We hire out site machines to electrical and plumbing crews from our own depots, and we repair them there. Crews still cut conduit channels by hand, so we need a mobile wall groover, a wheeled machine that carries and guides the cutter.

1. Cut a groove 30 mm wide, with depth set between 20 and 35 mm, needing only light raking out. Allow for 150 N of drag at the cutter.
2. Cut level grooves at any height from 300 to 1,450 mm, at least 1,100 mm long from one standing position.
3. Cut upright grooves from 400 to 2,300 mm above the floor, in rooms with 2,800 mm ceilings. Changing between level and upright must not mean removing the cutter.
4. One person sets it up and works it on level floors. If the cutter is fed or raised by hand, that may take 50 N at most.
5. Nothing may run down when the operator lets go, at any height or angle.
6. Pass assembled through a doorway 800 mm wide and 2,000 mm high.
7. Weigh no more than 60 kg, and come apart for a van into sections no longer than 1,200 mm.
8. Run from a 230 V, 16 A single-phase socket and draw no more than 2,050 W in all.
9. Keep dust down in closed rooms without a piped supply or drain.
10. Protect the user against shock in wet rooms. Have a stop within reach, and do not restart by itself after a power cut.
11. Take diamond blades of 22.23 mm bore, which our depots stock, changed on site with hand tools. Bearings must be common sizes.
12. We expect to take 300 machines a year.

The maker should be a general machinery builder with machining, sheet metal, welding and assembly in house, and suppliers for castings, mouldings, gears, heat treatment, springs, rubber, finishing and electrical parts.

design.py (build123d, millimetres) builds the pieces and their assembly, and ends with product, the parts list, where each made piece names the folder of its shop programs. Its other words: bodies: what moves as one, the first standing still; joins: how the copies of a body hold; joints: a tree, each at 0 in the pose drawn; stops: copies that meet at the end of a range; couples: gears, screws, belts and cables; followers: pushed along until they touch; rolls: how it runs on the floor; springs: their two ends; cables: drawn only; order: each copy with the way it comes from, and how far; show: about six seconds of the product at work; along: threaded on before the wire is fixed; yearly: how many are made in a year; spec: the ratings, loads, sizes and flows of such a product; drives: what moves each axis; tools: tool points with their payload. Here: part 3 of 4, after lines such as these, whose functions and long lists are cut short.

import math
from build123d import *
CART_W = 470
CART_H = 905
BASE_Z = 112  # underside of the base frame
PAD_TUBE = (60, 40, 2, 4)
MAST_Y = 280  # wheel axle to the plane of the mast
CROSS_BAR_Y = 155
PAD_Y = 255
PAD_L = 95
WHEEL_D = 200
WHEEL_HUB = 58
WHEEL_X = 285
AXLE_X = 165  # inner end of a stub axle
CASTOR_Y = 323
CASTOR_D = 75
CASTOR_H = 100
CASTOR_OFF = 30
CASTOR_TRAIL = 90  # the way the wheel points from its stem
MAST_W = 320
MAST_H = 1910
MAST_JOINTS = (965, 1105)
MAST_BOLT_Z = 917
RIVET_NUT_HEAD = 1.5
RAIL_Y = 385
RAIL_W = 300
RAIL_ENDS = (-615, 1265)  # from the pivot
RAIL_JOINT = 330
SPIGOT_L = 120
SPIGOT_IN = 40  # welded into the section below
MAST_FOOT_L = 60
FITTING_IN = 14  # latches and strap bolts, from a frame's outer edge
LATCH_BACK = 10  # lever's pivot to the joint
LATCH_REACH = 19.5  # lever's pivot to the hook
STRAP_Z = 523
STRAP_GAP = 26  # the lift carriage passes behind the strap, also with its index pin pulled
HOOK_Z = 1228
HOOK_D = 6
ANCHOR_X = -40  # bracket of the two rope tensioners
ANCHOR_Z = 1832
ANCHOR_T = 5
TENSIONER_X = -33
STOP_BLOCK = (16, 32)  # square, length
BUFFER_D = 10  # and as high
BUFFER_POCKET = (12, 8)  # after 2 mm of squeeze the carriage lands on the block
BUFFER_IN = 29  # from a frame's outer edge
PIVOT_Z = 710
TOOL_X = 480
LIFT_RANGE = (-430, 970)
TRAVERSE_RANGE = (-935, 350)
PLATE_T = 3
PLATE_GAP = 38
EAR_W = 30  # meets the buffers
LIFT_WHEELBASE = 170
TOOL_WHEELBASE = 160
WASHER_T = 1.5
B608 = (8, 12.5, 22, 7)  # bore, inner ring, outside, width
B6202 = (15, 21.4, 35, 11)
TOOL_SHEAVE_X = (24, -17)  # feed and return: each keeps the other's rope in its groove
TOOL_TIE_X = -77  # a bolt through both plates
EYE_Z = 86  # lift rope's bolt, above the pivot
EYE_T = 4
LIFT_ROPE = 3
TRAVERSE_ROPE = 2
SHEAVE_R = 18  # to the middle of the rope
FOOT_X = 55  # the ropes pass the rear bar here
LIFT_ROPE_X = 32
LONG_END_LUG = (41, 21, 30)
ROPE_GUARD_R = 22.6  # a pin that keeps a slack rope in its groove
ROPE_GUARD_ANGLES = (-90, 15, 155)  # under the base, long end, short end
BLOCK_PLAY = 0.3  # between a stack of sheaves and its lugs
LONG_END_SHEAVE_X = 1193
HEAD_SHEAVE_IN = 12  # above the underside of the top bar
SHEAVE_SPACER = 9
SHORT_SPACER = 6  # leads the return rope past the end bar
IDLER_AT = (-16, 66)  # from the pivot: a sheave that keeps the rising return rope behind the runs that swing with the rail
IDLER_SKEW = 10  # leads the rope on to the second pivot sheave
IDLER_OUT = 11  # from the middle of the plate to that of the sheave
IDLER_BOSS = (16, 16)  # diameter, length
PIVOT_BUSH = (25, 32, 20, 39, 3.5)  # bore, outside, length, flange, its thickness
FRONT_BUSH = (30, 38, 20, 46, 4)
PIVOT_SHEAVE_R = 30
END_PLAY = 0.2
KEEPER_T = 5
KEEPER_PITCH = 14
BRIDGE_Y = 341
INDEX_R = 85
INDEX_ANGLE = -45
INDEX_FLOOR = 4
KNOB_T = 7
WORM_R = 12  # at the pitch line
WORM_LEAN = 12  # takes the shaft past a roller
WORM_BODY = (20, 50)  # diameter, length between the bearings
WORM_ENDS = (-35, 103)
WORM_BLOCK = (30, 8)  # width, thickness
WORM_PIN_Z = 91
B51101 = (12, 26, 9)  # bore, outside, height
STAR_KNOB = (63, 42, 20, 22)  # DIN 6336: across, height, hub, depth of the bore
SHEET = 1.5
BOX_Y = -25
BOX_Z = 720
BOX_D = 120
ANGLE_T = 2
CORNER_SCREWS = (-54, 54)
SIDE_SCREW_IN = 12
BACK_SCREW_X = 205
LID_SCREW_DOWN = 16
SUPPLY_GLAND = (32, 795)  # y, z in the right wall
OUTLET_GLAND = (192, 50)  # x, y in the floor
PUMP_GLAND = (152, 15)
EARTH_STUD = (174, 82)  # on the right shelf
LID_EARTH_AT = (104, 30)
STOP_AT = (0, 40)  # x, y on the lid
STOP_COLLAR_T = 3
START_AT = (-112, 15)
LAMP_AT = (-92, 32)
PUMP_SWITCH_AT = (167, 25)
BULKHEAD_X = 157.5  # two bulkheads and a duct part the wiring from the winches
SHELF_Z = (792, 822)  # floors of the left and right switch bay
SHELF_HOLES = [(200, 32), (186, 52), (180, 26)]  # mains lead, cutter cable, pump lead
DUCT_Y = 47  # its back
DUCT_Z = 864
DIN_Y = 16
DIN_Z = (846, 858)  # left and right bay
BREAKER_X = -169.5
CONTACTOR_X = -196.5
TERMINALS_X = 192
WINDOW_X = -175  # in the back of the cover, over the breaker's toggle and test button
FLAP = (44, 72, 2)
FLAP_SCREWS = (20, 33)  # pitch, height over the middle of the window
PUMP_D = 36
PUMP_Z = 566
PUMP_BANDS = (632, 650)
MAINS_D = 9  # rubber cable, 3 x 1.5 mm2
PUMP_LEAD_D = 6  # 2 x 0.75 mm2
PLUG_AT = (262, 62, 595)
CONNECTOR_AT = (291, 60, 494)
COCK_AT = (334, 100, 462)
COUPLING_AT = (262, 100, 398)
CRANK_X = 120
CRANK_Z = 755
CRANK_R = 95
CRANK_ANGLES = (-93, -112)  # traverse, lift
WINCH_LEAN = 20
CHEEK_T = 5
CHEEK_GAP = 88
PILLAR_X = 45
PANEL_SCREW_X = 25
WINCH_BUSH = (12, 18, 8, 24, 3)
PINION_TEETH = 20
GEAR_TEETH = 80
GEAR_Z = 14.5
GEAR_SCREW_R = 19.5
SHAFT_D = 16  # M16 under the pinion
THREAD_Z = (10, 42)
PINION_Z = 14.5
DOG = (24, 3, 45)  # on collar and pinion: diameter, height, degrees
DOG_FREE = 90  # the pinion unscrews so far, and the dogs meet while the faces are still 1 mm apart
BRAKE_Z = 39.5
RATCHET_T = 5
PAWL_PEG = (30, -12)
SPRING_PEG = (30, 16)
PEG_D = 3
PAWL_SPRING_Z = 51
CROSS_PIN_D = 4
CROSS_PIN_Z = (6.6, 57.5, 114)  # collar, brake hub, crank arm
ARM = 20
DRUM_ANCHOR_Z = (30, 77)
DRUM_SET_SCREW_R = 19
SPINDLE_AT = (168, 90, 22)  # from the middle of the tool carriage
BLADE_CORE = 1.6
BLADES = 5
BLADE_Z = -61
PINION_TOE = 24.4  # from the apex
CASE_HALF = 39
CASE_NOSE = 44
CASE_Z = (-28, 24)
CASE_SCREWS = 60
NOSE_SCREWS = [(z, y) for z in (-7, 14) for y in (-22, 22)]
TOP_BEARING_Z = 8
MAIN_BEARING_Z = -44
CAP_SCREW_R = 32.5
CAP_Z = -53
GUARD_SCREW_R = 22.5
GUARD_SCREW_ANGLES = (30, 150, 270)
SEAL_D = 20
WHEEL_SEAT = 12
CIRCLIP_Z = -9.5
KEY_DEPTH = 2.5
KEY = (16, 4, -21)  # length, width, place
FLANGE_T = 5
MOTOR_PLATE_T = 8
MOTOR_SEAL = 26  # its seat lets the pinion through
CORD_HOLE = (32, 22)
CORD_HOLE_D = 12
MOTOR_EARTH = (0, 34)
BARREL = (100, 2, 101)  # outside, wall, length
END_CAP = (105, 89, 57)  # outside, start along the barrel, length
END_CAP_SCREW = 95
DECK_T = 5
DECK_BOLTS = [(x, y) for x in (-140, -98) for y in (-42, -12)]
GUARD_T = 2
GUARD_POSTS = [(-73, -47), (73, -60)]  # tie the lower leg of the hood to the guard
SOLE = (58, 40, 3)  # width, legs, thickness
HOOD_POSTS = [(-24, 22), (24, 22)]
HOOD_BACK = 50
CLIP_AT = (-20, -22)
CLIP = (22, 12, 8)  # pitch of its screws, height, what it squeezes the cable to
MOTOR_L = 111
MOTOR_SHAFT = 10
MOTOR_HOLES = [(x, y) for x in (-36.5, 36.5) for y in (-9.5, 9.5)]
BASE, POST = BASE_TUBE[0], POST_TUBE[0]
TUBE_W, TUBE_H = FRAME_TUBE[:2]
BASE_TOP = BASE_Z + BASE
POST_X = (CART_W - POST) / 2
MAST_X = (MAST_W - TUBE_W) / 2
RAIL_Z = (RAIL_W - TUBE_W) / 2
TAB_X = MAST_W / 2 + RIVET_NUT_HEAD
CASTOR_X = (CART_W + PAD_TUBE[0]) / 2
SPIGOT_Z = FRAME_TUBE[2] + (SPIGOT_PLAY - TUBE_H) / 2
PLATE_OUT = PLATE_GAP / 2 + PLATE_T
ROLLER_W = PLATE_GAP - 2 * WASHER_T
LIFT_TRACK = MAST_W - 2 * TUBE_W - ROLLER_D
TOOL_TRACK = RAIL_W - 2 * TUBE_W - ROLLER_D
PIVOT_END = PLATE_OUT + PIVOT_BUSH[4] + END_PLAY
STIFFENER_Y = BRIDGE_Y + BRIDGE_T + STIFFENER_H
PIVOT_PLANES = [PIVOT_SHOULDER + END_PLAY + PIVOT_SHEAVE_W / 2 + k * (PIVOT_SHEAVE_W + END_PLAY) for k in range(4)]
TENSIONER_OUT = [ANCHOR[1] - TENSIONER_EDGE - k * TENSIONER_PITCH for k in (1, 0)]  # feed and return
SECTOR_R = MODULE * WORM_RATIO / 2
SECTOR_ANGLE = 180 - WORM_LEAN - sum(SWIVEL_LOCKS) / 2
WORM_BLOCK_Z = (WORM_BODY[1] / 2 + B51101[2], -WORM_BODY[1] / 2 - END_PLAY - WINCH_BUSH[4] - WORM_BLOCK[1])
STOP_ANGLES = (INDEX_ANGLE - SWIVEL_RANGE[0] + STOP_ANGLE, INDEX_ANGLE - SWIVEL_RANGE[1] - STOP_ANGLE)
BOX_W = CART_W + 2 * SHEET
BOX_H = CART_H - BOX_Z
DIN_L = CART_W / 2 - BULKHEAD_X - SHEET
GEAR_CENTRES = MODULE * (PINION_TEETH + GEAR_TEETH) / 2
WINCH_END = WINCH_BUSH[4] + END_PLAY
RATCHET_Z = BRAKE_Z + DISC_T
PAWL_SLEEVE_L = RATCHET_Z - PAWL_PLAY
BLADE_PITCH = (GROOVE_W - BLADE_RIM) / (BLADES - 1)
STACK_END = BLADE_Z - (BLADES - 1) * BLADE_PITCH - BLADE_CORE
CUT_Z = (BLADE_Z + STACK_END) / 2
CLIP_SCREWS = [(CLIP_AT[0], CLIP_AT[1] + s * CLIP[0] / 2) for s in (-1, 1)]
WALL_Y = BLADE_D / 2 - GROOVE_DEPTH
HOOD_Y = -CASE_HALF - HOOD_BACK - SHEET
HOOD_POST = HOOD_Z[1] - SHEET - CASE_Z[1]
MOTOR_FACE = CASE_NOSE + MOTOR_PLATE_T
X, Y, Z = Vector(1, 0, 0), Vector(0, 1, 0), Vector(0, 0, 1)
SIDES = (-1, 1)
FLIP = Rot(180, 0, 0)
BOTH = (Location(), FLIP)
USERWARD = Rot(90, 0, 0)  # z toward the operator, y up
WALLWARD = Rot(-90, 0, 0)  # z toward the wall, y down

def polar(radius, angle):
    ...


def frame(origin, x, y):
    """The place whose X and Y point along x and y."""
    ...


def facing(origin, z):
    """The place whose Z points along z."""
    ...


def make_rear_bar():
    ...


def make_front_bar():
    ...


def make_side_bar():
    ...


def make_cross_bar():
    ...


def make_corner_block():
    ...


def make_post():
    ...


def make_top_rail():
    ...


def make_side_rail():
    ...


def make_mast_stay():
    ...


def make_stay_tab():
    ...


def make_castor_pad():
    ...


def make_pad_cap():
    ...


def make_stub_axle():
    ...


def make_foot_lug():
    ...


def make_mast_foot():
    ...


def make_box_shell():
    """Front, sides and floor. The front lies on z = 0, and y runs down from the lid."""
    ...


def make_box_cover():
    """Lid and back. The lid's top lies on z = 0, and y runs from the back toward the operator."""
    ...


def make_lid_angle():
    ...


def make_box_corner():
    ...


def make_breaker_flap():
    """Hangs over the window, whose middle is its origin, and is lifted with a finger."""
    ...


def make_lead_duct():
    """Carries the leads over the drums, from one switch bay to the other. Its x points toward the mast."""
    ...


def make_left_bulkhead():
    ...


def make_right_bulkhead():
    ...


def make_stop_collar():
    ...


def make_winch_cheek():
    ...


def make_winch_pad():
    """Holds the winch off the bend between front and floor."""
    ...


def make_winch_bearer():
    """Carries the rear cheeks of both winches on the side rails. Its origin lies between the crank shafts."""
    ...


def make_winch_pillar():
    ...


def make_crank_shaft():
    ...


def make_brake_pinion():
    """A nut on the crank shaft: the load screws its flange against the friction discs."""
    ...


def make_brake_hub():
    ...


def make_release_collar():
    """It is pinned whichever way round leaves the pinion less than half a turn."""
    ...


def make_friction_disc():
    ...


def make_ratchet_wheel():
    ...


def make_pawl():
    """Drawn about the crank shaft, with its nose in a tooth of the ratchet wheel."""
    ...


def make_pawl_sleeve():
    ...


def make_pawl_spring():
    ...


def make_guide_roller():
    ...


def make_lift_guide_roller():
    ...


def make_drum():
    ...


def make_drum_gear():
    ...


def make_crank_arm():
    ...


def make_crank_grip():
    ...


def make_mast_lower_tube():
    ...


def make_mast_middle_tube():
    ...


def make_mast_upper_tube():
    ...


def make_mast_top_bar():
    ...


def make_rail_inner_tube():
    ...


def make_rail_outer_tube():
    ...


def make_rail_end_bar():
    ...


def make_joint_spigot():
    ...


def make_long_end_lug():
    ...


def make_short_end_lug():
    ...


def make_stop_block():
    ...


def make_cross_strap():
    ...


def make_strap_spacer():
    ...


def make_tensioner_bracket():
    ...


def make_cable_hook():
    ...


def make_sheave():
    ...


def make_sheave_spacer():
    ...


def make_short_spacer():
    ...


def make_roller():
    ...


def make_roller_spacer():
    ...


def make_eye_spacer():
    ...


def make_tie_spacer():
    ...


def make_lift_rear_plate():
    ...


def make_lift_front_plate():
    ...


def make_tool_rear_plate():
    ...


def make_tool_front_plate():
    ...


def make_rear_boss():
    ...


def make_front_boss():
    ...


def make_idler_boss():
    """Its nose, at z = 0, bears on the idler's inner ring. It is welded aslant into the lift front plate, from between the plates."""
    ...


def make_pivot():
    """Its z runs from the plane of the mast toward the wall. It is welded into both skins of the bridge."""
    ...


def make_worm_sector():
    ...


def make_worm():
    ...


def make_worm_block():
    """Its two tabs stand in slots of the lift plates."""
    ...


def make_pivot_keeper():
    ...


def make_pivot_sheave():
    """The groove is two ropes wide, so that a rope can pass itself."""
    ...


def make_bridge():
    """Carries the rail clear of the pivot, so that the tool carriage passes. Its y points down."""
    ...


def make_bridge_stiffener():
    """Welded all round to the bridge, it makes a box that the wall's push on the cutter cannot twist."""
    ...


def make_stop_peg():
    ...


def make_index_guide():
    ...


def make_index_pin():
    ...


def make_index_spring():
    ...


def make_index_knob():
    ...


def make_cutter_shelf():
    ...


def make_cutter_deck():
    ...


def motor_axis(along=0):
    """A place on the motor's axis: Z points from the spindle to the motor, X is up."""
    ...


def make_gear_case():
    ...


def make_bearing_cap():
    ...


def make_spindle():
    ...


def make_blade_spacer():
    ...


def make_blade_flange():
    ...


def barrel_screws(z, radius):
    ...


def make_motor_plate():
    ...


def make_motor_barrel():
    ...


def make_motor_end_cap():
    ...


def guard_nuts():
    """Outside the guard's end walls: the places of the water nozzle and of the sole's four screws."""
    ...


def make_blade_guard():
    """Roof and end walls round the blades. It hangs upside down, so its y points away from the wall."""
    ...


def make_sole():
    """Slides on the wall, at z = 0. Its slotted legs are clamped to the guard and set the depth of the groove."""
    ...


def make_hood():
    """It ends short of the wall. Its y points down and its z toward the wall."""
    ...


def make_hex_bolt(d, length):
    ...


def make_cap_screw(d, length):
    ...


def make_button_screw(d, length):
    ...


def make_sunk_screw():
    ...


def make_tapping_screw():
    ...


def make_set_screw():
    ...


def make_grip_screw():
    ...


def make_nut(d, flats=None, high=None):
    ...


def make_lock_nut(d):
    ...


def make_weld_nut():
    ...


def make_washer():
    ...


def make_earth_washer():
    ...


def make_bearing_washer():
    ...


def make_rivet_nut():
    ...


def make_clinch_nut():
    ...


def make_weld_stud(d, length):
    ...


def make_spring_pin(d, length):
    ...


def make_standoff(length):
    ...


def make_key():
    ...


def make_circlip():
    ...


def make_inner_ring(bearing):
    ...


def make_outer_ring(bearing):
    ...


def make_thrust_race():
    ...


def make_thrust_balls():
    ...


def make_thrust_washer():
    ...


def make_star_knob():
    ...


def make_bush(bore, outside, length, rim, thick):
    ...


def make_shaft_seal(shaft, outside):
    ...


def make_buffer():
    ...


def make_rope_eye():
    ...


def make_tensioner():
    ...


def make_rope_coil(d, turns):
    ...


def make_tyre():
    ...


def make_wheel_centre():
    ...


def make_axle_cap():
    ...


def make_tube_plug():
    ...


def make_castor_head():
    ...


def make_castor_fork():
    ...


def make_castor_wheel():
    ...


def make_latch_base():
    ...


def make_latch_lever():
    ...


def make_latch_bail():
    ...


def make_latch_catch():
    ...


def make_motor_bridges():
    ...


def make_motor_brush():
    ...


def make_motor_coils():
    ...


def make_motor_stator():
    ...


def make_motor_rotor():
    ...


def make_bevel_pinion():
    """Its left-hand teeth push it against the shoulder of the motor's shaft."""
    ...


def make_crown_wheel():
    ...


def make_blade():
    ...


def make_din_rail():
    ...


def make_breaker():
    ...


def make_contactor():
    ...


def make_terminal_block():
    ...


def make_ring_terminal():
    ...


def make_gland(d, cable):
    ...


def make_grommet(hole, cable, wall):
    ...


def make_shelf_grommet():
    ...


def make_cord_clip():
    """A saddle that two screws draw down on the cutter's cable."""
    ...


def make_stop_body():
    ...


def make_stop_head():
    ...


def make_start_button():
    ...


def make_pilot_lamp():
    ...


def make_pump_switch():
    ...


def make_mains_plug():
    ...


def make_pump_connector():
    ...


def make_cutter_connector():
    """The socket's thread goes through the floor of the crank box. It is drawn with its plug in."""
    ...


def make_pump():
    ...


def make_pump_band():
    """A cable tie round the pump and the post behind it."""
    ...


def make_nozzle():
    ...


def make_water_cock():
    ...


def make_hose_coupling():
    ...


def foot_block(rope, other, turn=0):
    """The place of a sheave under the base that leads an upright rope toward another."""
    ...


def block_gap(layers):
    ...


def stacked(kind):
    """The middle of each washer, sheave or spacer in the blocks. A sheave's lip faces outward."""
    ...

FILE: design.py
BASE_MID = BASE_Z + BASE / 2
TOP_MID = CART_H - POST / 2
PAD_Z = CASTOR_H + PAD_TUBE[1] / 2
WHEELS = [facing((s * WHEEL_X, 0, WHEEL_D / 2), X * s) for s in SIDES]
CASTORS = [Location((s * CASTOR_X, CASTOR_Y, CASTOR_H), CASTOR_TRAIL) for s in SIDES]
CASTOR_WHEELS = [castor * facing((CASTOR_OFF, 0, CASTOR_D / 2 - CASTOR_H), Y) for castor in CASTORS]
STAY_TABS = [frame((s * TAB_X, MAST_Y, MAST_BOLT_Z), Y * s, Z) for s in SIDES]

MAST = frame((0, MAST_Y, 0), Z, X)  # x up, z toward the wall
RAIL = Pos(0, RAIL_Y, PIVOT_Z) * WALLWARD
PIVOT = Pos(0, MAST_Y, PIVOT_Z) * WALLWARD
LIFT = PIVOT * FLIP
TOOL = Pos(TOOL_X, RAIL_Y, PIVOT_Z) * USERWARD
INDEX = LIFT * Pos(*polar(INDEX_R, INDEX_ANGLE), PLATE_OUT) * FLIP
EYE = LIFT * Pos(0, EYE_Z)
WORM = LIFT * Rot(0, 0, -WORM_LEAN) * Pos(-SECTOR_R - WORM_R, 0) * Rot(-90, 0, 0)
STRAP = Pos(0, MAST_Y - TUBE_H / 2 - STRAP_GAP, STRAP_Z) * USERWARD
STRAP_BOLTS = [STRAP * Pos(s * (MAST_W / 2 - FITTING_IN), 0, RIVET_NUT_HEAD - STRAP_GAP) for s in SIDES]
TENSIONERS = [Pos(TENSIONER_X, MAST_Y + TUBE_H / 2 + out, ANCHOR_Z + ANCHOR_T / 2) for out in TENSIONER_OUT]
SPLITS = [(place * Pos(x, s * width / 2), -s) for place, x, width in (*[(MAST, z, MAST_W) for z in MAST_JOINTS], (RAIL, RAIL_JOINT, RAIL_W))
          for s in SIDES]  # the outer edge of each tube at a joint, and the way inward
LATCHES = [edge * Pos(-LATCH_BACK, inward * FITTING_IN) * face * Pos(0, 0, TUBE_H / 2) for edge, inward in SPLITS for face in BOTH]
BUFFER_GAP = EAR_W / 2 + BUFFER_D - BUFFER_POCKET[1]
STOP_BLOCKS = [track * facing((middle + end + e * BUFFER_GAP, s * (width / 2 - BUFFER_IN), (TUBE_H + STOP_BLOCK[0]) / 2), -X * e)
               for track, middle, travel, width, sides in ((MAST, PIVOT_Z, LIFT_RANGE, MAST_W, SIDES), (RAIL, TOOL_X, TRAVERSE_RANGE, RAIL_W, [1]))
               for e, end in zip(SIDES, travel) for s in sides]
ROLLERS = [PIVOT * Pos(s * LIFT_TRACK / 2, e * LIFT_WHEELBASE / 2) for s in SIDES for e in SIDES]
ROLLERS += [TOOL * Pos(e * TOOL_WHEELBASE / 2, s * TOOL_TRACK / 2) for s in SIDES for e in SIDES]
ROLLER_BEARINGS = [roller * side * Pos(0, 0, ROLLER_W / 2 - B608[3]) for roller in ROLLERS for side in BOTH]

LIFT_FALLS = ((FOOT_X, 0), (LIFT_ROPE_X, MAST_Y))
TRAVERSE_FALLS = ((-FOOT_X, 0), (-PIVOT_SHEAVE_R, MAST_Y + PIVOT_PLANES[0]))
END_BLOCK_Y = RAIL_Y - TUBE_H / 2 - LONG_END_LUG[1]
WASHER, SHEAVE, SPACER = "Block washer", "Sheave", "Sheave spacer"
LAYER = {WASHER: WASHER_T, SHEAVE: B608[3], SPACER: SHEAVE_SPACER}
SINGLE, DOUBLE = ([WASHER] + [SHEAVE, WASHER] * n for n in (1, 2))
BLOCKS = [(foot_block(*LIFT_FALLS), SINGLE), (foot_block(*LIFT_FALLS[::-1]), SINGLE),
          (foot_block(*TRAVERSE_FALLS), DOUBLE), (foot_block(*TRAVERSE_FALLS[::-1], 180), DOUBLE),
          (Pos(LONG_END_SHEAVE_X, END_BLOCK_Y, PIVOT_Z), [WASHER, SHEAVE, SPACER, SHEAVE, WASHER]),
          (Pos(RAIL_ENDS[0] + TUBE_W / 2, END_BLOCK_Y, PIVOT_Z), [*DOUBLE, SPACER, *DOUBLE])]  # its outer sheaves are in line with the return rope's falls
LUGS = [block * Pos(0, 0, s * (block_gap(layers) + BLOCK_PLAY + PLATE_T) / 2 - PLATE_T / 2) for block, layers in BLOCKS for s in (1, -1)]
BLOCK_BOLTS = [place * Pos(0, 0, PLATE_T) for place in LUGS[::2]]
ROPE_GUARDS = [block * Pos(*polar(ROPE_GUARD_R, ROPE_GUARD_ANGLES[k])) for (block, _), k in zip(BLOCKS, (0, 0, 0, 0, 1, 2))]
HEAD = Pos(LIFT_ROPE_X - SHEAVE_R, MAST_Y, MAST_H - TUBE_W + HEAD_SHEAVE_IN) * USERWARD
TOOL_SHEAVES = [TOOL * Pos(x, 0, (PLATE_GAP - block_gap(SINGLE)) / 2 - spacer) * FLIP for x, spacer in zip(TOOL_SHEAVE_X, (SHEAVE_SPACER, SHORT_SPACER))]
TOOL_SPACERS = [place * FLIP * Pos(0, 0, block_gap(SINGLE) / 2) for place in TOOL_SHEAVES]
CARRIAGE_BOLTS = [*ROLLERS, EYE * FLIP, TOOL * Pos(TOOL_TIE_X, 0)]
IDLER = LIFT * Pos(*IDLER_AT, PLATE_T / 2 - PLATE_OUT) * Rot(0, IDLER_SKEW, 0) * FLIP * Pos(0, 0, IDLER_OUT)
SHEAVES = [*stacked(SHEAVE), HEAD, *TOOL_SHEAVES, IDLER]
SHEAVE_SPACERS = [*[place * Pos(0, 0, -SHEAVE_SPACER / 2) for place in stacked(SPACER)],
                  *[HEAD * side * Pos(0, 0, B608[3] / 2) for side in BOTH], TOOL_SPACERS[0]]
PIVOT_SHEAVES = [PIVOT * Pos(0, 0, z) for z in PIVOT_PLANES]

BACK_Y = BOX_Y + BOX_D
BOX_MID = BOX_Z + BOX_H / 2
LID_Z = CART_H + SHEET
WINCH_Y = BOX_Y + 2 * SHEET + CHEEK_T + CHEEK_GAP
WINCHES = [Pos(s * CRANK_X, WINCH_Y, CRANK_Z) * USERWARD * Rot(0, 0, s * WINCH_LEAN) for s in SIDES]
CRANKS = [Pos(s * CRANK_X, WINCH_Y, CRANK_Z) * USERWARD * Rot(0, 0, angle) for s, angle in zip(SIDES, CRANK_ANGLES)]
BRAKES = [WINCHES[0] * Rot(0, 0, 180), WINCHES[1]]  # each pawl sits on the outer pillar
DRUMS = [winch * Pos(0, GEAR_CENTRES) * Rot(0, 0, 180 / GEAR_TEETH) for winch in WINCHES]
PILLARS = [place for brake, drum in zip(BRAKES, DRUMS) for place in (brake * Pos(PILLAR_X, 0), brake * Pos(-PILLAR_X, 0), drum)]
PINION_STEP = 360 / PINION_TEETH
PINIONS = [winch * Rot(0, 0, PINION_STEP * round((angle + DOG[2] + DOG_FREE - s * WINCH_LEAN) / PINION_STEP))
           for winch, s, angle in zip(WINCHES, SIDES, CRANK_ANGLES)]
GRIPS = [crank * Pos(CRANK_R, 0, CROSS_PIN_Z[2] + ARM / 2) for crank in CRANKS]
COILS = [(DRUMS[0], DRUM_ANCHOR_Z[0] + 2, TRAVERSE_ROPE, 14), (DRUMS[0], DRUM_ANCHOR_Z[1] - 16, TRAVERSE_ROPE, 7),
         (DRUMS[1], DRUM_ANCHOR_Z[1] - 17, LIFT_ROPE, 5)]  # drum, start, rope, turns
ROPE_SCREWS = [DRUMS[0] * Pos(-DRUM_SET_SCREW_R, 0, DRUM_ANCHOR_Z[0]) * FLIP * Pos(0, 0, 5 + TRAVERSE_ROPE / 2),
               *[drum * Pos(-DRUM_SET_SCREW_R, 0, DRUM_ANCHOR_Z[1] + 5 + d / 2) for drum, d in zip(DRUMS, (TRAVERSE_ROPE, LIFT_ROPE))]]
BULKHEADS = [frame((s * BULKHEAD_X, 0, z), -Z, Y * s) for s, z in zip(SIDES, SHELF_Z)]
DIN_LEVELS = [frame((0, DIN_Y, z), -X, Z) for z in DIN_Z]
BREAKER_WINDOW = frame((WINDOW_X, BACK_Y, DIN_Z[0]), -X, Z)
FLAP_HOLES = [BREAKER_WINDOW * Pos(s * FLAP_SCREWS[0] / 2, FLAP_SCREWS[1]) for s in SIDES]
STOP_PLACE = Location((*STOP_AT, LID_Z + STOP_COLLAR_T), 90)
GLANDS = [facing((BOX_W / 2, *SUPPLY_GLAND), X), facing((*OUTLET_GLAND, BOX_Z), -Z)]  # the second takes the cutter's connector
PUMP_OUTLET = facing((*PUMP_GLAND, BOX_Z), -Z)
EARTH = Location((*EARTH_STUD, SHELF_Z[1] + SHEET), -90)
LID_EARTH = facing((*LID_EARTH_AT, CART_H), -Z) * Rot(0, 0, 180)
EARTH_SEATS = (EARTH * Pos(0, 0, 2), LID_EARTH)
SIDE_SCREWS = [facing((s * BOX_W / 2, BACK_Y - SHEET - SIDE_SCREW_IN, BOX_MID + v), X * s) for s in SIDES for v in CORNER_SCREWS]
COVER_SCREWS = [facing((0, BOX_Y, CART_H - LID_SCREW_DOWN), -Y), *[facing((s * BACK_SCREW_X, BACK_Y, BOX_MID), Y) for s in SIDES]]
CONNECTOR = Pos(CONNECTOR_AT) * Rot(0, 30, 0)
COCK = frame(COCK_AT, Z, -Y) * Rot(0, 15, 0)
COUPLING = Pos(COUPLING_AT) * Rot(0, 147, 0)

CUTTER = Pos(TOOL_X, RAIL_Y, PIVOT_Z) * Pos(SPINDLE_AT)
NOSE = CUTTER * motor_axis(CASE_NOSE)
MOTOR = CUTTER * motor_axis(MOTOR_FACE) * FLIP
GUARD = CUTTER * Pos(0, 0, CAP_Z) * FLIP
NOZZLE, *SOLE_SCREWS = [GUARD * place for place in guard_nuts()]
DECK_Z = CASE_Z[0] - DECK_T
STANDOFFS = [*[(CUTTER * Pos(x, y, CASE_Z[1]), HOOD_POST) for x, y in HOOD_POSTS], (CUTTER * facing((0, -CASE_HALF, 0), -Y), HOOD_BACK),
             *[(GUARD * Pos(x, -y, GUARD_T), HOOD_BACK) for x, y in GUARD_POSTS]]
BARREL_SCREWS = [NOSE * place for place in barrel_screws(MOTOR_PLATE_T / 2, BARREL[0] / 2)]
END_CAP_SCREWS = [NOSE * place for place in barrel_screws(END_CAP_SCREW, END_CAP[0] / 2)]


if __name__ == "__main__":
    inner_608, outer_608, bearing_washer = make_inner_ring(B608), make_outer_ring(B608), make_bearing_washer()
    sunk_screw, lock_nut, button_screw = make_sunk_screw(), make_lock_nut(8), make_button_screw(5, 8)
    sheave, roller, blade, winch_bush = make_sheave(), make_roller(), make_blade(), make_bush(*WINCH_BUSH)
    drum_gear, brake_pinion = make_drum_gear(), make_brake_pinion()
    assembly = Compound(children=[
        frame((0, 0, BASE_MID), X, Y) * make_rear_bar(),  # Rear bar-1
        frame((0, MAST_Y, BASE_MID), -X, -Y) * make_front_bar(),  # Front bar-1
        *[frame((s * (CART_W - BASE) / 2, MAST_Y / 2, BASE_MID), Y * s, -X * s) * make_side_bar() for s in SIDES],  # Side bar
        frame((0, CROSS_BAR_Y, BASE_MID), X, -Z) * make_cross_bar(),  # Cross bar-1
        *[frame((s * (POST_X - POST / 2), MAST_Y, BASE_TOP + BASE / 2), -X * s, Y) * make_corner_block() for s in SIDES],  # Corner block
        *[frame((s * POST_X, y, BASE_TOP), Z, inward) * make_post() for s in SIDES for y, inward in ((0, Y), (MAST_Y, -Y))],  # Post
        *[frame((s * POST_X, MAST_Y / 2, TOP_MID), Y, -Z) * make_top_rail() for s in SIDES],  # Top rail
        *[frame((s * POST_X, MAST_Y / 2, BOX_Z + POST / 2), Y, -Z) * make_side_rail() for s in SIDES],  # Side rail
        *[frame((s * (POST_X - POST / 2 + TAB_X + PLATE_T) / 2, MAST_Y, TOP_MID), X, -Z) * make_mast_stay() for s in SIDES],  # Mast stay
        *[place * make_stay_tab() for place in STAY_TABS],  # Stay tab
        *[MAST * Pos(BASE_TOP + MAST_FOOT_L / 2, s * MAST_X, SPIGOT_Z) * make_mast_foot() for s in SIDES],  # Mast foot
        *[frame((s * CASTOR_X, PAD_Y, PAD_Z), Y, -X) * make_castor_pad() for s in SIDES],  # Castor pad
        *[Pos(s * CASTOR_X, PAD_Y, PAD_Z) * USERWARD * make_pad_cap() for s in SIDES],  # Pad cap
        *[facing((s * AXLE_X, 0, WHEEL_D / 2), X * s) * make_stub_axle() for s in SIDES],  # Stub axle
        *[place * make_foot_lug() for place in LUGS[:8]],  # Foot lug
        *[place * make_wheel_centre() for place in WHEELS],  # Wheel centre
        *[place * make_tyre() for place in WHEELS],  # Tyre
        *[place * Pos(0, 0, WHEEL_HUB / 2 + END_PLAY) * make_axle_cap() for place in WHEELS],  # Axle cap
        *[place * make_castor_head() for place in CASTORS],  # Castor head
        *[place * make_castor_fork() for place in CASTORS],  # Castor fork
        *[place * make_castor_wheel() for place in CASTORS],  # Castor wheel
        *[place * Pos(0, 0, PAD_TUBE[2]) * make_weld_nut() for place in CASTORS],  # Castor nut
        *[Pos(s * CASTOR_X, PAD_Y + PAD_L, PAD_Z) * WALLWARD * make_tube_plug() for s in SIDES],  # Tube plug

        Pos(0, BOX_Y, CART_H) * WALLWARD * make_box_shell(),  # Box shell-1
        Pos(0, BACK_Y, LID_Z) * FLIP * make_box_cover(),  # Box cover-1
        frame((0, BOX_Y + SHEET, CART_H), -Y, -X) * make_lid_angle(),  # Lid angle-1
        *[frame((s * CART_W / 2, BACK_Y - SHEET, BOX_MID), X * s, Z * s) * make_box_corner() for s in SIDES],  # Box corner

        *[place * FLIP * Pos(0, 0, SHEET + ANGLE_T) * make_clinch_nut() for place in SIDE_SCREWS + COVER_SCREWS],  # Clinch nut
        *[place * button_screw for place in SIDE_SCREWS],  # Corner screw
        *[place * button_screw for place in COVER_SCREWS],  # Cover screw
        frame((0, DUCT_Y, DUCT_Z), Y, -X) * make_lead_duct(),  # Lead duct-1
        BULKHEADS[0] * make_left_bulkhead(),  # Left bulkhead-1
        BULKHEADS[1] * make_right_bulkhead(),  # Right bulkhead-1
        *[Pos(*at, SHELF_Z[1] + SHEET) * make_shelf_grommet() for at in SHELF_HOLES],  # Shelf grommet
        BREAKER_WINDOW * make_breaker_flap(),  # Breaker flap-1
        *[place * FLIP * Pos(0, 0, SHEET) * make_clinch_nut() for place in FLAP_HOLES],  # Flap nut
        *[place * Pos(0, 0, FLAP[2]) * button_screw for place in FLAP_HOLES],  # Flap screw

        *[winch * side * make_winch_cheek() for winch in WINCHES for side in (Rot(0, 180, 0), Pos(0, 0, CHEEK_GAP))],  # Winch cheek
        *[winch * side * winch_bush for winch in WINCHES for side in (Location(), Pos(0, 0, CHEEK_GAP) * FLIP)],  # Shaft bush
        *[place * make_winch_pillar() for place in PILLARS],  # Winch pillar
        *[place * Pos(0, 0, CHEEK_GAP / 2) * side * Pos(0, 0, CHEEK_GAP / 2 + CHEEK_T) * sunk_screw for side in BOTH for place in PILLARS],  # Pillar screw
        *[winch * Pos(0, 0, CHEEK_GAP + CHEEK_T) * make_winch_pad() for winch in WINCHES],  # Winch pad
        *[winch * Pos(s * PANEL_SCREW_X, 0, CHEEK_GAP + CHEEK_T + 2 * SHEET) * button_screw for winch in WINCHES for s in SIDES],  # Winch screw
        Pos(0, WINCH_Y + CHEEK_T + PLATE_T, CRANK_Z) * USERWARD * make_winch_bearer(),  # Winch bearer-1
        *[winch * Pos(s * PANEL_SCREW_X, 0, -CHEEK_T - PLATE_T) * FLIP * button_screw for winch in WINCHES for s in SIDES],  # Bearer screw
        *[place * make_crank_shaft() for place in CRANKS],  # Crank shaft
        *[place * Pos(0, 0, WINCH_END) * make_release_collar() for place in CRANKS],  # Release collar
        *[place * Pos(0, 0, PINION_Z) * brake_pinion for place in PINIONS],  # Brake pinion
        *[place * Pos(0, 0, z) * make_friction_disc() for place in CRANKS for z in (BRAKE_Z, RATCHET_Z + RATCHET_T)],  # Friction disc
        *[place * Pos(0, 0, RATCHET_Z) * make_ratchet_wheel() for place in BRAKES],  # Ratchet wheel
        *[place * Pos(0, 0, BRAKE_Z) * make_brake_hub() for place in CRANKS],  # Brake hub
        *[place * facing((0, 0, z), Y) * make_spring_pin(CROSS_PIN_D, 20) for place in CRANKS for z in CROSS_PIN_Z],  # Cross pin
        *[place * Pos(0, 0, RATCHET_Z) * make_pawl() for place in BRAKES],  # Pawl
        *[place * Pos(PILLAR_X, 0, z) * make_pawl_sleeve() for place in BRAKES for z in (0, CHEEK_GAP - PAWL_SLEEVE_L)],  # Pawl sleeve
        *[place * Location((*PAWL_PEG, RATCHET_Z + 7), 90) * make_spring_pin(PEG_D, 14) for place in BRAKES],  # Pawl peg
        *[place * Location((*SPRING_PEG, CHEEK_GAP - 18), 90) * make_spring_pin(PEG_D, 45) for place in BRAKES],  # Anchor peg
        *[place * facing((PAWL_PEG[0], PAWL_PEG[1] + PEG_D / 2, PAWL_SPRING_Z), Y) * make_pawl_spring() for place in BRAKES],  # Pawl spring
        BRAKES[0] * Pos(-PILLAR_X, 0, END_PLAY) * make_guide_roller(),  # Guide roller-1
        BRAKES[1] * Pos(-PILLAR_X, 0, END_PLAY) * make_lift_guide_roller(),  # Lift guide roller-1
        *[place * make_drum() for place in DRUMS],  # Drum
        *[place * Pos(0, 0, GEAR_Z) * drum_gear for place in DRUMS],  # Drum gear
        *[place * Pos(*polar(GEAR_SCREW_R, a), GEAR_Z) * FLIP * make_button_screw(6, 20) for place in DRUMS for a in (0, 120, 240)],  # Gear screw
        *[place * side * winch_bush for place in DRUMS for side in (Pos(0, 0, WINCH_END) * FLIP, Pos(0, 0, CHEEK_GAP - WINCH_END))],  # Drum bush
        *[place * make_set_screw() for place in ROPE_SCREWS],  # Rope screw
        COILS[0][0] * Pos(0, 0, COILS[0][1]) * make_rope_coil(*COILS[0][2:]),  # Feed rope coil-1
        COILS[1][0] * Pos(0, 0, COILS[1][1]) * make_rope_coil(*COILS[1][2:]),  # Return rope coil-1
        COILS[2][0] * Pos(0, 0, COILS[2][1]) * make_rope_coil(*COILS[2][2:]),  # Lift rope coil-1
        *[place * Pos(0, 0, CROSS_PIN_Z[2]) * make_crank_arm() for place in CRANKS],  # Crank arm
        *[place * Pos(0, 0, END_PLAY) * make_crank_grip() for place in GRIPS],  # Crank grip
        *[place * make_grip_screw() for place in GRIPS],  # Grip screw

        *[MAST * frame((BASE_TOP, s * MAST_X, 0), X, -Y * s) * make_mast_lower_tube() for s in SIDES],  # Mast lower tube
        *[MAST * frame((MAST_JOINTS[0], s * MAST_X, 0), X, -Y * s) * make_mast_middle_tube() for s in SIDES],  # Mast middle tube
        *[MAST * frame((MAST_JOINTS[1], s * MAST_X, 0), X, -Y * s) * make_mast_upper_tube() for s in SIDES],  # Mast upper tube
        frame((0, MAST_Y, MAST_H - TUBE_W / 2), X, -Z) * make_mast_top_bar(),  # Mast top bar-1
        *[RAIL * frame((RAIL_JOINT, s * RAIL_Z, 0), -X, -Y * s) * make_rail_inner_tube() for s in SIDES],  # Rail inner tube
        *[RAIL * frame((RAIL_JOINT, s * RAIL_Z, 0), X, -Y * s) * make_rail_outer_tube() for s in SIDES],  # Rail outer tube
        *[RAIL * frame((end - s * TUBE_W / 2, 0, 0), Y, -X * s) * make_rail_end_bar() for s, end in zip(SIDES, RAIL_ENDS)],  # Rail end bar
        *[edge * Pos(SPIGOT_L / 2 - SPIGOT_IN, inward * TUBE_W / 2, SPIGOT_Z) * make_joint_spigot() for edge, inward in SPLITS],  # Joint spigot
        *[place * make_latch_base() for place in LATCHES],  # Latch base
        *[place * make_latch_lever() for place in LATCHES],  # Latch lever
        *[place * make_latch_bail() for place in LATCHES],  # Latch bail
        *[place * Pos(LATCH_REACH, 0) * make_latch_catch() for place in LATCHES],  # Latch catch
        *[place * Pos(0, 0, -RIVET_NUT_HEAD) * make_rivet_nut() for place in STAY_TABS + STRAP_BOLTS],  # Rivet nut
        *[place * Pos(0, 0, PLATE_T) * make_hex_bolt(6, 20) for place in STAY_TABS],  # Mast bolt
        STRAP * make_cross_strap(),  # Cross strap-1
        *[place * make_strap_spacer() for place in STRAP_BOLTS],  # Strap spacer
        *[place * Pos(0, 0, STRAP_GAP - RIVET_NUT_HEAD + PLATE_T) * make_hex_bolt(6, 45) for place in STRAP_BOLTS],  # Strap bolt
        frame(((MAST_W + HOOK_D) / 2, MAST_Y, HOOK_Z), -Z, X) * make_cable_hook(),  # Cable hook-1
        frame((ANCHOR_X, MAST_Y + TUBE_H / 2, ANCHOR_Z), -Y, X) * make_tensioner_bracket(),  # Tensioner bracket-1
        *[place * make_tensioner() for place in TENSIONERS],  # Tensioner
        *[place * side * Pos(0, 0, ANCHOR_T / 2) * make_nut(5) for side in BOTH for place in TENSIONERS],  # Tensioner nut
        *[place * make_stop_block() for place in STOP_BLOCKS],  # Stop block
        *[place * Pos(0, 0, -BUFFER_POCKET[1]) * make_buffer() for place in STOP_BLOCKS],  # Buffer

        *[place * make_long_end_lug() for place in LUGS[8:10]],  # Long end lug
        *[place * make_short_end_lug() for place in LUGS[10:]],  # Short end lug
        *[place * sheave for place in SHEAVES],  # Sheave
        *[place * Pos(0, 0, -B608[3] / 2) * inner_608 for place in SHEAVES],  # Sheave inner ring
        *[place * Pos(0, 0, -B608[3] / 2) * outer_608 for place in SHEAVES],  # Sheave outer ring
        *[place * Pos(0, 0, -WASHER_T / 2) * bearing_washer for place in stacked(WASHER)],  # Block washer
        *[place * make_sheave_spacer() for place in SHEAVE_SPACERS],  # Sheave spacer
        *[place * make_hex_bolt(8, 30) for place in BLOCK_BOLTS[:2]],  # Single block bolt
        *[place * make_hex_bolt(8, 45) for place in BLOCK_BOLTS[2:5]],  # Double block bolt
        BLOCK_BOLTS[5] * make_hex_bolt(8, 65),  # End block bolt-1
        *[place * FLIP * lock_nut for place in LUGS[1::2]],  # Block nut
        *[place * make_spring_pin(CROSS_PIN_D, 18) for place in ROPE_GUARDS[:2]],  # Single block pin
        *[place * make_spring_pin(CROSS_PIN_D, 26) for place in ROPE_GUARDS[2:4]],  # Double block pin
        ROPE_GUARDS[4] * make_spring_pin(CROSS_PIN_D, 32),  # Long end pin-1
        ROPE_GUARDS[5] * make_spring_pin(CROSS_PIN_D, 55),  # Short end pin-1
        HEAD * Pos(0, 0, TUBE_H / 2) * make_button_screw(8, 35),  # Head bolt-1
        HEAD * FLIP * Pos(0, 0, TUBE_H / 2) * lock_nut,  # Head nut-1
        *[place * side * Pos(0, 0, B608[3] / 2) * bearing_washer for side in BOTH for place in TOOL_SHEAVES],  # Tool sheave washer
        TOOL_SPACERS[1] * make_short_spacer(),  # Short spacer-1
        TOOL * Pos(TOOL_SHEAVE_X[0], 0, PLATE_OUT) * make_hex_bolt(8, 35),  # Tool sheave bolt-1
        TOOL * Pos(TOOL_SHEAVE_X[1], 0, PLATE_OUT) * make_button_screw(8, 30),  # Return sheave screw-1
        *[place * Pos(0, 0, block_gap(SINGLE) / 2) * lock_nut for place in TOOL_SHEAVES],  # Tool sheave nut

        LIFT * Pos(0, 0, PLATE_GAP / 2) * make_lift_rear_plate(),  # Lift rear plate-1
        LIFT * Pos(0, 0, -PLATE_OUT) * make_lift_front_plate(),  # Lift front plate-1
        TOOL * Pos(0, 0, PLATE_GAP / 2) * make_tool_rear_plate(),  # Tool rear plate-1
        TOOL * Pos(0, 0, -PLATE_OUT) * make_tool_front_plate(),  # Tool front plate-1
        *[place * roller for place in ROLLERS],  # Roller
        *[place * inner_608 for place in ROLLER_BEARINGS],  # Roller inner ring
        *[place * outer_608 for place in ROLLER_BEARINGS],  # Roller outer ring
        *[place * Pos(0, 0, B608[3] - ROLLER_W / 2) * make_roller_spacer() for place in ROLLERS],  # Roller spacer
        *[place * Pos(0, 0, B608[3]) * bearing_washer for place in ROLLER_BEARINGS],  # Roller washer
        *[place * Pos(0, 0, PLATE_OUT) * make_hex_bolt(8, 55) for place in CARRIAGE_BOLTS],  # Carriage bolt
        *[place * FLIP * Pos(0, 0, PLATE_OUT) * lock_nut for place in CARRIAGE_BOLTS],  # Carriage nut
        CARRIAGE_BOLTS[-1] * Pos(0, 0, -PLATE_GAP / 2) * make_tie_spacer(),  # Tie spacer-1
        EYE * make_rope_eye(),  # Rope eye-1
        *[EYE * side * Pos(0, 0, EYE_T / 2) * make_eye_spacer() for side in BOTH],  # Eye spacer

        LIFT * Pos(0, 0, PLATE_OUT) * make_rear_boss(),  # Rear boss-1
        PIVOT * Pos(0, 0, PLATE_OUT) * make_front_boss(),  # Front boss-1
        LIFT * Pos(0, 0, PLATE_OUT) * make_bush(*PIVOT_BUSH),  # Pivot bush-1
        PIVOT * Pos(0, 0, PLATE_OUT) * make_bush(*FRONT_BUSH),  # Front bush-1
        PIVOT * make_pivot(),  # Pivot-1
        *[place * make_pivot_sheave() for place in PIVOT_SHEAVES],  # Pivot sheave
        IDLER * Pos(0, 0, -B608[3] / 2) * make_idler_boss(),  # Idler boss-1
        IDLER * Pos(0, 0, B608[3] / 2) * bearing_washer,  # Idler washer-1
        IDLER * Pos(0, 0, B608[3] / 2 + WASHER_T) * make_button_screw(8, 20),  # Idler screw-1
        LIFT * Pos(0, 0, PIVOT_END) * make_pivot_keeper(),  # Pivot keeper-1
        *[LIFT * Pos(0, s * KEEPER_PITCH / 2, PIVOT_END + KEEPER_T) * sunk_screw for s in SIDES],  # Keeper screw
        Pos(0, BRIDGE_Y, PIVOT_Z) * WALLWARD * make_bridge(),  # Bridge-1
        Pos(0, STIFFENER_Y, PIVOT_Z) * USERWARD * make_bridge_stiffener(),  # Bridge stiffener-1
        *[LIFT * Pos(*polar(INDEX_R, angle), MAST_Y - STIFFENER_Y) * make_stop_peg() for angle in STOP_ANGLES],  # Stop peg
        INDEX * make_index_guide(),  # Index guide-1
        INDEX * make_index_pin(),  # Index pin-1
        INDEX * Pos(0, 0, INDEX_FLOOR) * make_index_spring(),  # Index spring-1
        INDEX * Rot(0, 180, 0) * make_index_knob(),  # Index knob-1
        LIFT * Rot(0, 0, SECTOR_ANGLE) * make_worm_sector(),  # Worm sector-1
        WORM * make_worm(),  # Worm-1
        *[WORM * Pos(0, 0, z) * make_worm_block() for z in WORM_BLOCK_Z],  # Worm block
        *[WORM * Pos(0, 0, z + WORM_BLOCK[1]) * winch_bush for z in WORM_BLOCK_Z],  # Worm bush
        WORM * Pos(0, 0, WORM_BODY[1] / 2) * make_thrust_race(),  # Thrust race-1
        WORM * Pos(0, 0, WORM_BLOCK_Z[0] - B51101[2] / 2) * make_thrust_balls(),  # Thrust balls-1
        WORM * Pos(0, 0, WORM_BLOCK_Z[0]) * FLIP * make_thrust_washer(),  # Thrust washer-1
        WORM * Pos(0, 0, WORM_ENDS[1] - STAR_KNOB[3]) * make_star_knob(),  # Swivel knob-1
        WORM * facing((0, 0, WORM_PIN_Z), Y) * make_spring_pin(CROSS_PIN_D, 20),  # Knob pin-1

        CUTTER * Pos(0, 0, DECK_Z - DECK_T) * make_cutter_shelf(),  # Cutter shelf-1
        CUTTER * Pos(0, 0, DECK_Z) * make_cutter_deck(),  # Cutter deck-1
        *[CUTTER * Pos(x, y, CASE_Z[0]) * make_washer() for x, y in DECK_BOLTS],  # Deck washer
        *[CUTTER * Pos(x, y, CASE_Z[0] + 1.6) * make_hex_bolt(8, 25) for x, y in DECK_BOLTS],  # Deck bolt
        *[CUTTER * Pos(x, y, DECK_Z - DECK_T) * FLIP * lock_nut for x, y in DECK_BOLTS],  # Deck nut
        CUTTER * make_gear_case(),  # Gear case-1
        *[CUTTER * Pos(s * CASE_SCREWS / 2, e * CASE_SCREWS / 2, DECK_Z) * FLIP * make_cap_screw(5, 16) for s in SIDES for e in SIDES],  # Case screw
        CUTTER * make_bearing_cap(),  # Bearing cap-1
        *[CUTTER * Pos(s * CAP_SCREW_R, 0, DECK_Z) * FLIP * make_button_screw(4, 10) for s in SIDES],  # Bearing cap screw
        CUTTER * Pos(0, 0, CAP_Z) * make_shaft_seal(SEAL_D, B6202[2]),  # Spindle seal-1
        CUTTER * Pos(0, 0, MAIN_BEARING_Z) * make_inner_ring(B6202),  # Main inner ring-1
        CUTTER * Pos(0, 0, MAIN_BEARING_Z) * make_outer_ring(B6202),  # Main outer ring-1
        CUTTER * Pos(0, 0, TOP_BEARING_Z) * inner_608,  # Top inner ring-1
        CUTTER * Pos(0, 0, TOP_BEARING_Z) * outer_608,  # Top outer ring-1
        CUTTER * make_spindle(),  # Spindle-1
        CUTTER * frame((0, WHEEL_SEAT / 2 - KEY_DEPTH, KEY[2]), Z, X) * make_key(),  # Spindle key-1
        CUTTER * make_crown_wheel(),  # Crown wheel-1
        CUTTER * Pos(0, 0, CIRCLIP_Z) * make_circlip(),  # Circlip-1
        CUTTER * motor_axis() * FLIP * make_bevel_pinion(),  # Bevel pinion-1
        CUTTER * motor_axis(PINION_TOE) * FLIP * make_nut(6),  # Pinion nut-1
        MOTOR * make_shaft_seal(MOTOR_SHAFT, MOTOR_SEAL),  # Motor seal-1
        *[CUTTER * Pos(0, 0, BLADE_Z - BLADE_CORE / 2 - k * BLADE_PITCH) * blade for k in range(BLADES)],  # Blade
        *[CUTTER * Pos(0, 0, BLADE_Z - k * BLADE_PITCH) * make_blade_spacer() for k in range(1, BLADES)],  # Blade spacer
        CUTTER * Pos(0, 0, STACK_END - FLANGE_T) * make_blade_flange(),  # Blade flange-1
        CUTTER * Pos(0, 0, STACK_END - FLANGE_T) * FLIP * make_nut(14, 21, 7),  # Blade nut-1
        NOSE * make_motor_plate(),  # Motor plate-1
        *[NOSE * Pos(x, y, MOTOR_PLATE_T) * sunk_screw for x, y in NOSE_SCREWS],  # Nose screw
        *[NOSE * Pos(x, y) * FLIP * sunk_screw for x, y in MOTOR_HOLES],  # Motor screw
        NOSE * Pos(*MOTOR_EARTH, MOTOR_PLATE_T) * make_ring_terminal(),  # Cutter earth terminal-1
        NOSE * Pos(*MOTOR_EARTH, MOTOR_PLATE_T + 0.8) * button_screw,  # Earth screw-1
        MOTOR * make_motor_bridges(),  # Motor bridges-1
        MOTOR * make_motor_stator(),  # Motor stator-1
        MOTOR * make_motor_coils(),  # Motor coils-1
        MOTOR * make_motor_rotor(),  # Motor rotor-1
        *[MOTOR * Rot(0, 0, turn) * Pos(0, 36, 12.5 - MOTOR_L) * make_motor_brush() for turn in (0, 180)],  # Motor brush
        NOSE * make_motor_barrel(),  # Motor barrel-1
        *[place * make_button_screw(4, 8) for place in BARREL_SCREWS],  # Barrel screw
        NOSE * Pos(0, 0, END_CAP[1]) * make_motor_end_cap(),  # Motor end cap-1
        *[place * make_tapping_screw() for place in END_CAP_SCREWS],  # End cap screw
        NOSE * Pos(*CORD_HOLE) * make_grommet(CORD_HOLE_D, MAINS_D, MOTOR_PLATE_T),  # Motor grommet-1
        CUTTER * Pos(*CLIP_AT, CASE_Z[1]) * make_cord_clip(),  # Cord clip-1
        *[CUTTER * Pos(*at, CASE_Z[1] + CLIP[1]) * make_button_screw(5, 20) for at in CLIP_SCREWS],  # Clip screw
        GUARD * make_blade_guard(),  # Blade guard-1
        *[GUARD * Pos(*polar(GUARD_SCREW_R, a), GUARD_T) * make_button_screw(4, 10) for a in GUARD_SCREW_ANGLES],  # Guard screw
        NOZZLE * make_nozzle(),  # Water nozzle-1
        NOZZLE * FLIP * Pos(0, 0, GUARD_T) * make_clinch_nut(),  # Nozzle nut-1
        CUTTER * Pos(0, WALL_Y, CUT_Z) * USERWARD * make_sole(),  # Sole-1
        *[place * FLIP * Pos(0, 0, GUARD_T) * make_clinch_nut() for place in SOLE_SCREWS],  # Sole nut
        *[place * Pos(0, 0, SOLE[2]) * button_screw for place in SOLE_SCREWS],  # Sole screw
        CUTTER * Pos(0, HOOD_Y) * WALLWARD * make_hood(),  # Hood-1
        *[place * make_standoff(length) for place, length in STANDOFFS[:2]],  # Top standoff
        *[place * make_standoff(length) for place, length in STANDOFFS[2:]],  # Long standoff
        *[CUTTER * Pos(x, y, CAP_Z) * make_lock_nut(5) for x, y in GUARD_POSTS],  # Standoff nut
        *[place * Pos(0, 0, length + SHEET) * button_screw for place, length in STANDOFFS],  # Hood screw

        *[Pos(s * (CART_W - DIN_L) / 2, 0) * level * make_din_rail() for s, level in zip(SIDES, DIN_LEVELS)],  # DIN rail
        Pos(BREAKER_X, 0) * DIN_LEVELS[0] * make_breaker(),  # Breaker-1
        Pos(CONTACTOR_X, 0) * DIN_LEVELS[0] * make_contactor(),  # Contactor-1
        Pos(TERMINALS_X, 0) * DIN_LEVELS[1] * make_terminal_block(),  # Terminal block-1
        EARTH * make_weld_stud(5, 12),  # Earth stud-1
        EARTH * Pos(0, 0, 1) * make_earth_washer(),  # Earth washer-1
        Pos(*LID_EARTH_AT, LID_Z) * make_button_screw(5, 12),  # Lid earth screw-1
        *[place * make_ring_terminal() for place in EARTH_SEATS],  # Earth terminal
        *[place * Pos(0, 0, 0.8) * make_lock_nut(5) for place in EARTH_SEATS],  # Earth nut
        GLANDS[0] * make_gland(20, MAINS_D),  # Cable gland-1
        GLANDS[1] * make_cutter_connector(),  # Cutter connector-1
        *[place * FLIP * Pos(0, 0, SHEET) * make_nut(20, 26, 6) for place in GLANDS],  # Gland nut
        PUMP_OUTLET * make_gland(12, PUMP_LEAD_D),  # Pump gland-1
        PUMP_OUTLET * FLIP * Pos(0, 0, SHEET) * make_nut(12, 18, 5),  # Pump gland nut-1
        Pos(*STOP_AT, LID_Z) * make_stop_collar(),  # Stop collar-1
        STOP_PLACE * make_stop_body(),  # Stop switch-1
        STOP_PLACE * make_stop_head(),  # Stop button-1
        Pos(*STOP_AT, CART_H) * FLIP * make_nut(22, 27, 4),  # Stop nut-1
        Pos(*START_AT, LID_Z) * make_start_button(),  # Start switch-1
        Pos(*LAMP_AT, LID_Z) * make_pilot_lamp(),  # Pilot lamp-1
        *[Pos(*at, CART_H) * FLIP * make_nut(16, 19, 3) for at in (START_AT, LAMP_AT)],  # Panel nut
        Pos(*PUMP_SWITCH_AT, CART_H) * make_pump_switch(),  # Pump switch-1
        Pos(*PUMP_SWITCH_AT, LID_Z) * make_nut(12, 14, 2),  # Switch nut-1
        Pos(PLUG_AT) * make_mains_plug(),  # Mains plug-1
        Pos((CART_W + PUMP_D) / 2, 0, PUMP_Z) * make_pump(),  # Pump-1
        *[Pos((CART_W + PUMP_D) / 2, 0, z) * make_pump_band() for z in PUMP_BANDS],  # Pump band
        CONNECTOR * make_pump_connector(),  # Pump connector-1
        COCK * make_water_cock(),  # Water cock-1
        COUPLING * make_hose_coupling(),  # Hose coupling-1
    ])


# ---- Pieces and what they are made of

S235, DC01, FREE, C45 = "mild steel S235", "steel DC01", "free-cutting steel 11SMnPb30", "steel C45"
INOX, ALU, BRONZE, ACETAL = "stainless steel 304", "aluminium 6061-T6", "phosphor bronze", "acetal (POM)"
TEAL, POLISHED, ZINC, BLACKED = "#14708f paint", "chrome", "zinc steel", "blackened steel"
ROPE = "#dcdcd4 paint"

MADE = {
    (S235, TEAL): ["Rear bar", "Front bar", "Side bar", "Cross bar", "Corner block", "Post", "Top rail", "Side rail", "Mast stay", "Stay tab",
                   "Mast foot", "Castor pad", "Pad cap", "Stub axle", "Foot lug", "Cross strap", "Lift rear plate", "Lift front plate",
                   "Rear boss", "Front boss", "Idler boss", "Tool rear plate", "Tool front plate", "Cutter shelf"],
    (DC01, TEAL): ["Box shell", "Box cover", "Lid angle", "Box corner", "Lead duct", "Left bulkhead", "Right bulkhead"],
    (S235, ZINC): ["Winch cheek", "Winch pad", "Winch bearer", "Pivot keeper", "Worm block"],
    (FREE, ZINC): ["Winch pillar", "Release collar", "Sheave spacer", "Short spacer", "Roller spacer", "Eye spacer", "Tie spacer", "Index guide",
                   "Sheave", "Blade spacer", "Blade flange"],
    (C45, BLACKED): ["Crank shaft", "Brake pinion", "Brake hub", "Ratchet wheel", "Pawl", "Drum gear", "Index pin", "Worm"],
    (BRONZE, "bronze"): ["Worm sector"],
    ("alloy steel 42CrMo4", BLACKED): ["Spindle"],
    ("spring steel", "steel"): ["Pawl spring", "Index spring"],
    (INOX, POLISHED): ["Mast lower tube", "Mast middle tube", "Mast upper tube", "Mast top bar", "Rail inner tube", "Rail outer tube",
                       "Rail end bar", "Joint spigot", "Cable hook", "Tensioner bracket", "Long end lug",
                       "Short end lug", "Stop block", "Stop peg", "Pivot", "Bridge", "Bridge stiffener"],
    (INOX, "stainless steel"): ["Strap spacer", "Pawl sleeve", "Sole"],
    ("aluminium 5052-H32", "aluminium"): ["Blade guard", "Hood"],
    (ALU, "aluminium"): ["Drum", "Index knob", "Cutter deck", "Gear case", "Bearing cap", "Motor plate", "Motor barrel"],
    (ALU, TEAL): ["Crank arm"],
    (ACETAL, "white plastic"): ["Guide roller", "Lift guide roller", "Roller", "Pivot sheave"],
    (ACETAL, "black plastic"): ["Crank grip"],
    ("PA6-GF30", "black plastic"): ["Motor end cap"],
    ("phenolic laminate", "#6b4a2b plastic"): ["Friction disc"],
    ("rubber EPDM", "black rubber"): ["Breaker flap"],
    ("acrylic", "#d2283c plastic"): ["Stop collar"],
}

STANDARD = {
    "TAPPING 3.5x9.5": ["End cap screw"], "ISO7380 M4x8": ["Barrel screw"], "ISO7380 M4x10": ["Guard screw", "Bearing cap screw"],
    "ISO7380 M5x8": ["Corner screw", "Cover screw", "Winch screw", "Bearer screw", "Hood screw", "Earth screw", "Flap screw", "Sole screw"],
    "ISO7380 M5x12": ["Lid earth screw"], "ISO7380 M5x20": ["Clip screw"], "ISO7380 M6x20": ["Gear screw"], "ISO7380 M8x35": ["Head bolt"],
    "ISO10642 M5x16": ["Pillar screw", "Keeper screw", "Nose screw", "Motor screw"],
    "ISO7380 M8x20": ["Idler screw"], "ISO4762 M5x16": ["Case screw"], "ISO4026 M4x5": ["Rope screw"],
    "ISO4017 M6x20": ["Mast bolt"], "ISO4017 M6x45": ["Strap bolt"], "ISO4017 M8x25": ["Deck bolt"],
    "ISO4017 M8x30": ["Single block bolt"], "ISO4017 M8x35": ["Tool sheave bolt"], "ISO4017 M8x45": ["Double block bolt"],
    "ISO4017 M8x55": ["Carriage bolt"], "ISO4017 M8x65": ["End block bolt"],
    "CLINCH M5": ["Clinch nut", "Nozzle nut", "Flap nut", "Sole nut"], "ISO4032 M5": ["Tensioner nut"], "ISO4032 M6": ["Pinion nut"],
    "ISO4035 M14": ["Blade nut"], "ISO7089 M5": ["Earth washer"], "ISO7089 M8": ["Deck washer"], "ISO7040 M5": ["Earth nut", "Standoff nut"],
    "ISO7040 M8": ["Block nut", "Head nut", "Tool sheave nut", "Carriage nut", "Deck nut"],
    # the ball bearings are sealed on both sides
    "BEARING 608": [f"{seat} {ring} ring" for seat in ("Sheave", "Roller", "Top") for ring in ("inner", "outer")],
    "BEARING 6202": ["Main inner ring", "Main outer ring"],
}

def thread(male, d, pitch, start, end, at=(0, 0)):
    return {"male": male, "d": d, "pitch": pitch, "from": [*at, start], "to": [*at, end]}


def unit(name, material, finish, grams, *threads, **words):
    return {"bought": name, "material": material, "finish": finish, "grams": grams, **({"threads": list(threads)} if threads else {}), **words}


WHEEL = "solid wheel 200 x 36, bore 20, plain bearing, grey rubber, 100 kg"
CASTOR = "swivel castor, stem or bolt hole 75 x 25, M10 x 25, brake and direction lock, 60 kg"
LATCH = "weld-on toggle latch 60 x 20, wire bail, stainless steel, 500 N"
SMALL_BUSH = unit("flanged sintered bush 12 x 18 x 8, flange 24 x 3", "sintered bronze", "bronze", 11.4)
SPACER_WASHER = unit("spacer washer 8 x 12 x 1.5, steel", "steel", ZINC, 0.7)
CROSS_PIN = unit("slotted spring pin ISO 8752 4 x 20", "spring steel", BLACKED, 1.2)
THRUST_BEARING = "thrust ball bearing 51101, 12 x 26 x 9"
RING_TERMINAL = unit("crimp ring terminal M5, 1.5 mm2", "copper", "tin", 1)
UNIVERSAL_MOTOR = "universal motor 230 V, 1950 W, 95 x 40 stator, shaft 10 with pinion seat and M6 end, with brushes, filter and thermal cut-out"
STOP = "emergency stop button 22 mm, 30 mm head, twist release, 1 NC, 230 V 6 A"

PIECES = {name: {"folder": name.lower().replace(" ", "_"), "material": material, "finish": finish}
          for (material, finish), names in MADE.items() for name in names}
PIECES["Crank shaft"]["threads"] = [thread(True, SHAFT_D, 2, *THREAD_Z)]
PIECES["Brake pinion"]["threads"] = [thread(False, SHAFT_D, 2, 0, BRAKE_Z - PINION_Z)]
PIECES["Index pin"]["threads"] = [thread(True, 6, 1, -KNOB_T, 0)]
PIECES["Index knob"]["threads"] = [thread(False, 6, 1, 0, KNOB_T)]
PIECES["Idler boss"]["threads"] = [thread(False, 8, 1.25, 0, -IDLER_BOSS[1])]
PIECES |= {name: {"bought": standard, "finish": ZINC} for standard, names in STANDARD.items() for name in names}
PIECES |= {
    "Wheel centre": unit(WHEEL, "PP", "#c8324b plastic", 150),
    "Tyre": unit(WHEEL, "rubber", "#77756c rubber", 900),
    "Axle cap": unit("push-on axle cap 20 mm, spring washer in a red dome", "spring steel", "#c8324b plastic", 8),
    "Castor head": unit(CASTOR, ZINC, ZINC, 63, thread(True, 10, 1.5, 0, 25)),
    "Castor fork": unit(CASTOR, ZINC, ZINC, 156),
    "Castor wheel": unit(CASTOR, "rubber", "#e6e0c0 plastic", 101),
    "Castor nut": unit("hexagon weld nut DIN 929 M10, steel", "steel", "steel", 10, thread(False, 10, 1.5, -1.15, 8)),
    "Tube plug": unit("ribbed plug for tube 60 x 40 x 2", "LDPE", "black plastic", 16),
    "Shaft bush": SMALL_BUSH,
    "Drum bush": SMALL_BUSH,
    "Worm bush": SMALL_BUSH,
    "Pivot bush": unit("flanged sintered bush 25 x 32 x 20, flange 39 x 3.5", "sintered bronze", "bronze", 50),
    "Front bush": unit("flanged sintered bush 30 x 38 x 20, flange 46 x 4", "sintered bronze", "bronze", 70),
    "Thrust race": unit(THRUST_BEARING, "bearing steel 100Cr6", "ground steel", 8.4),
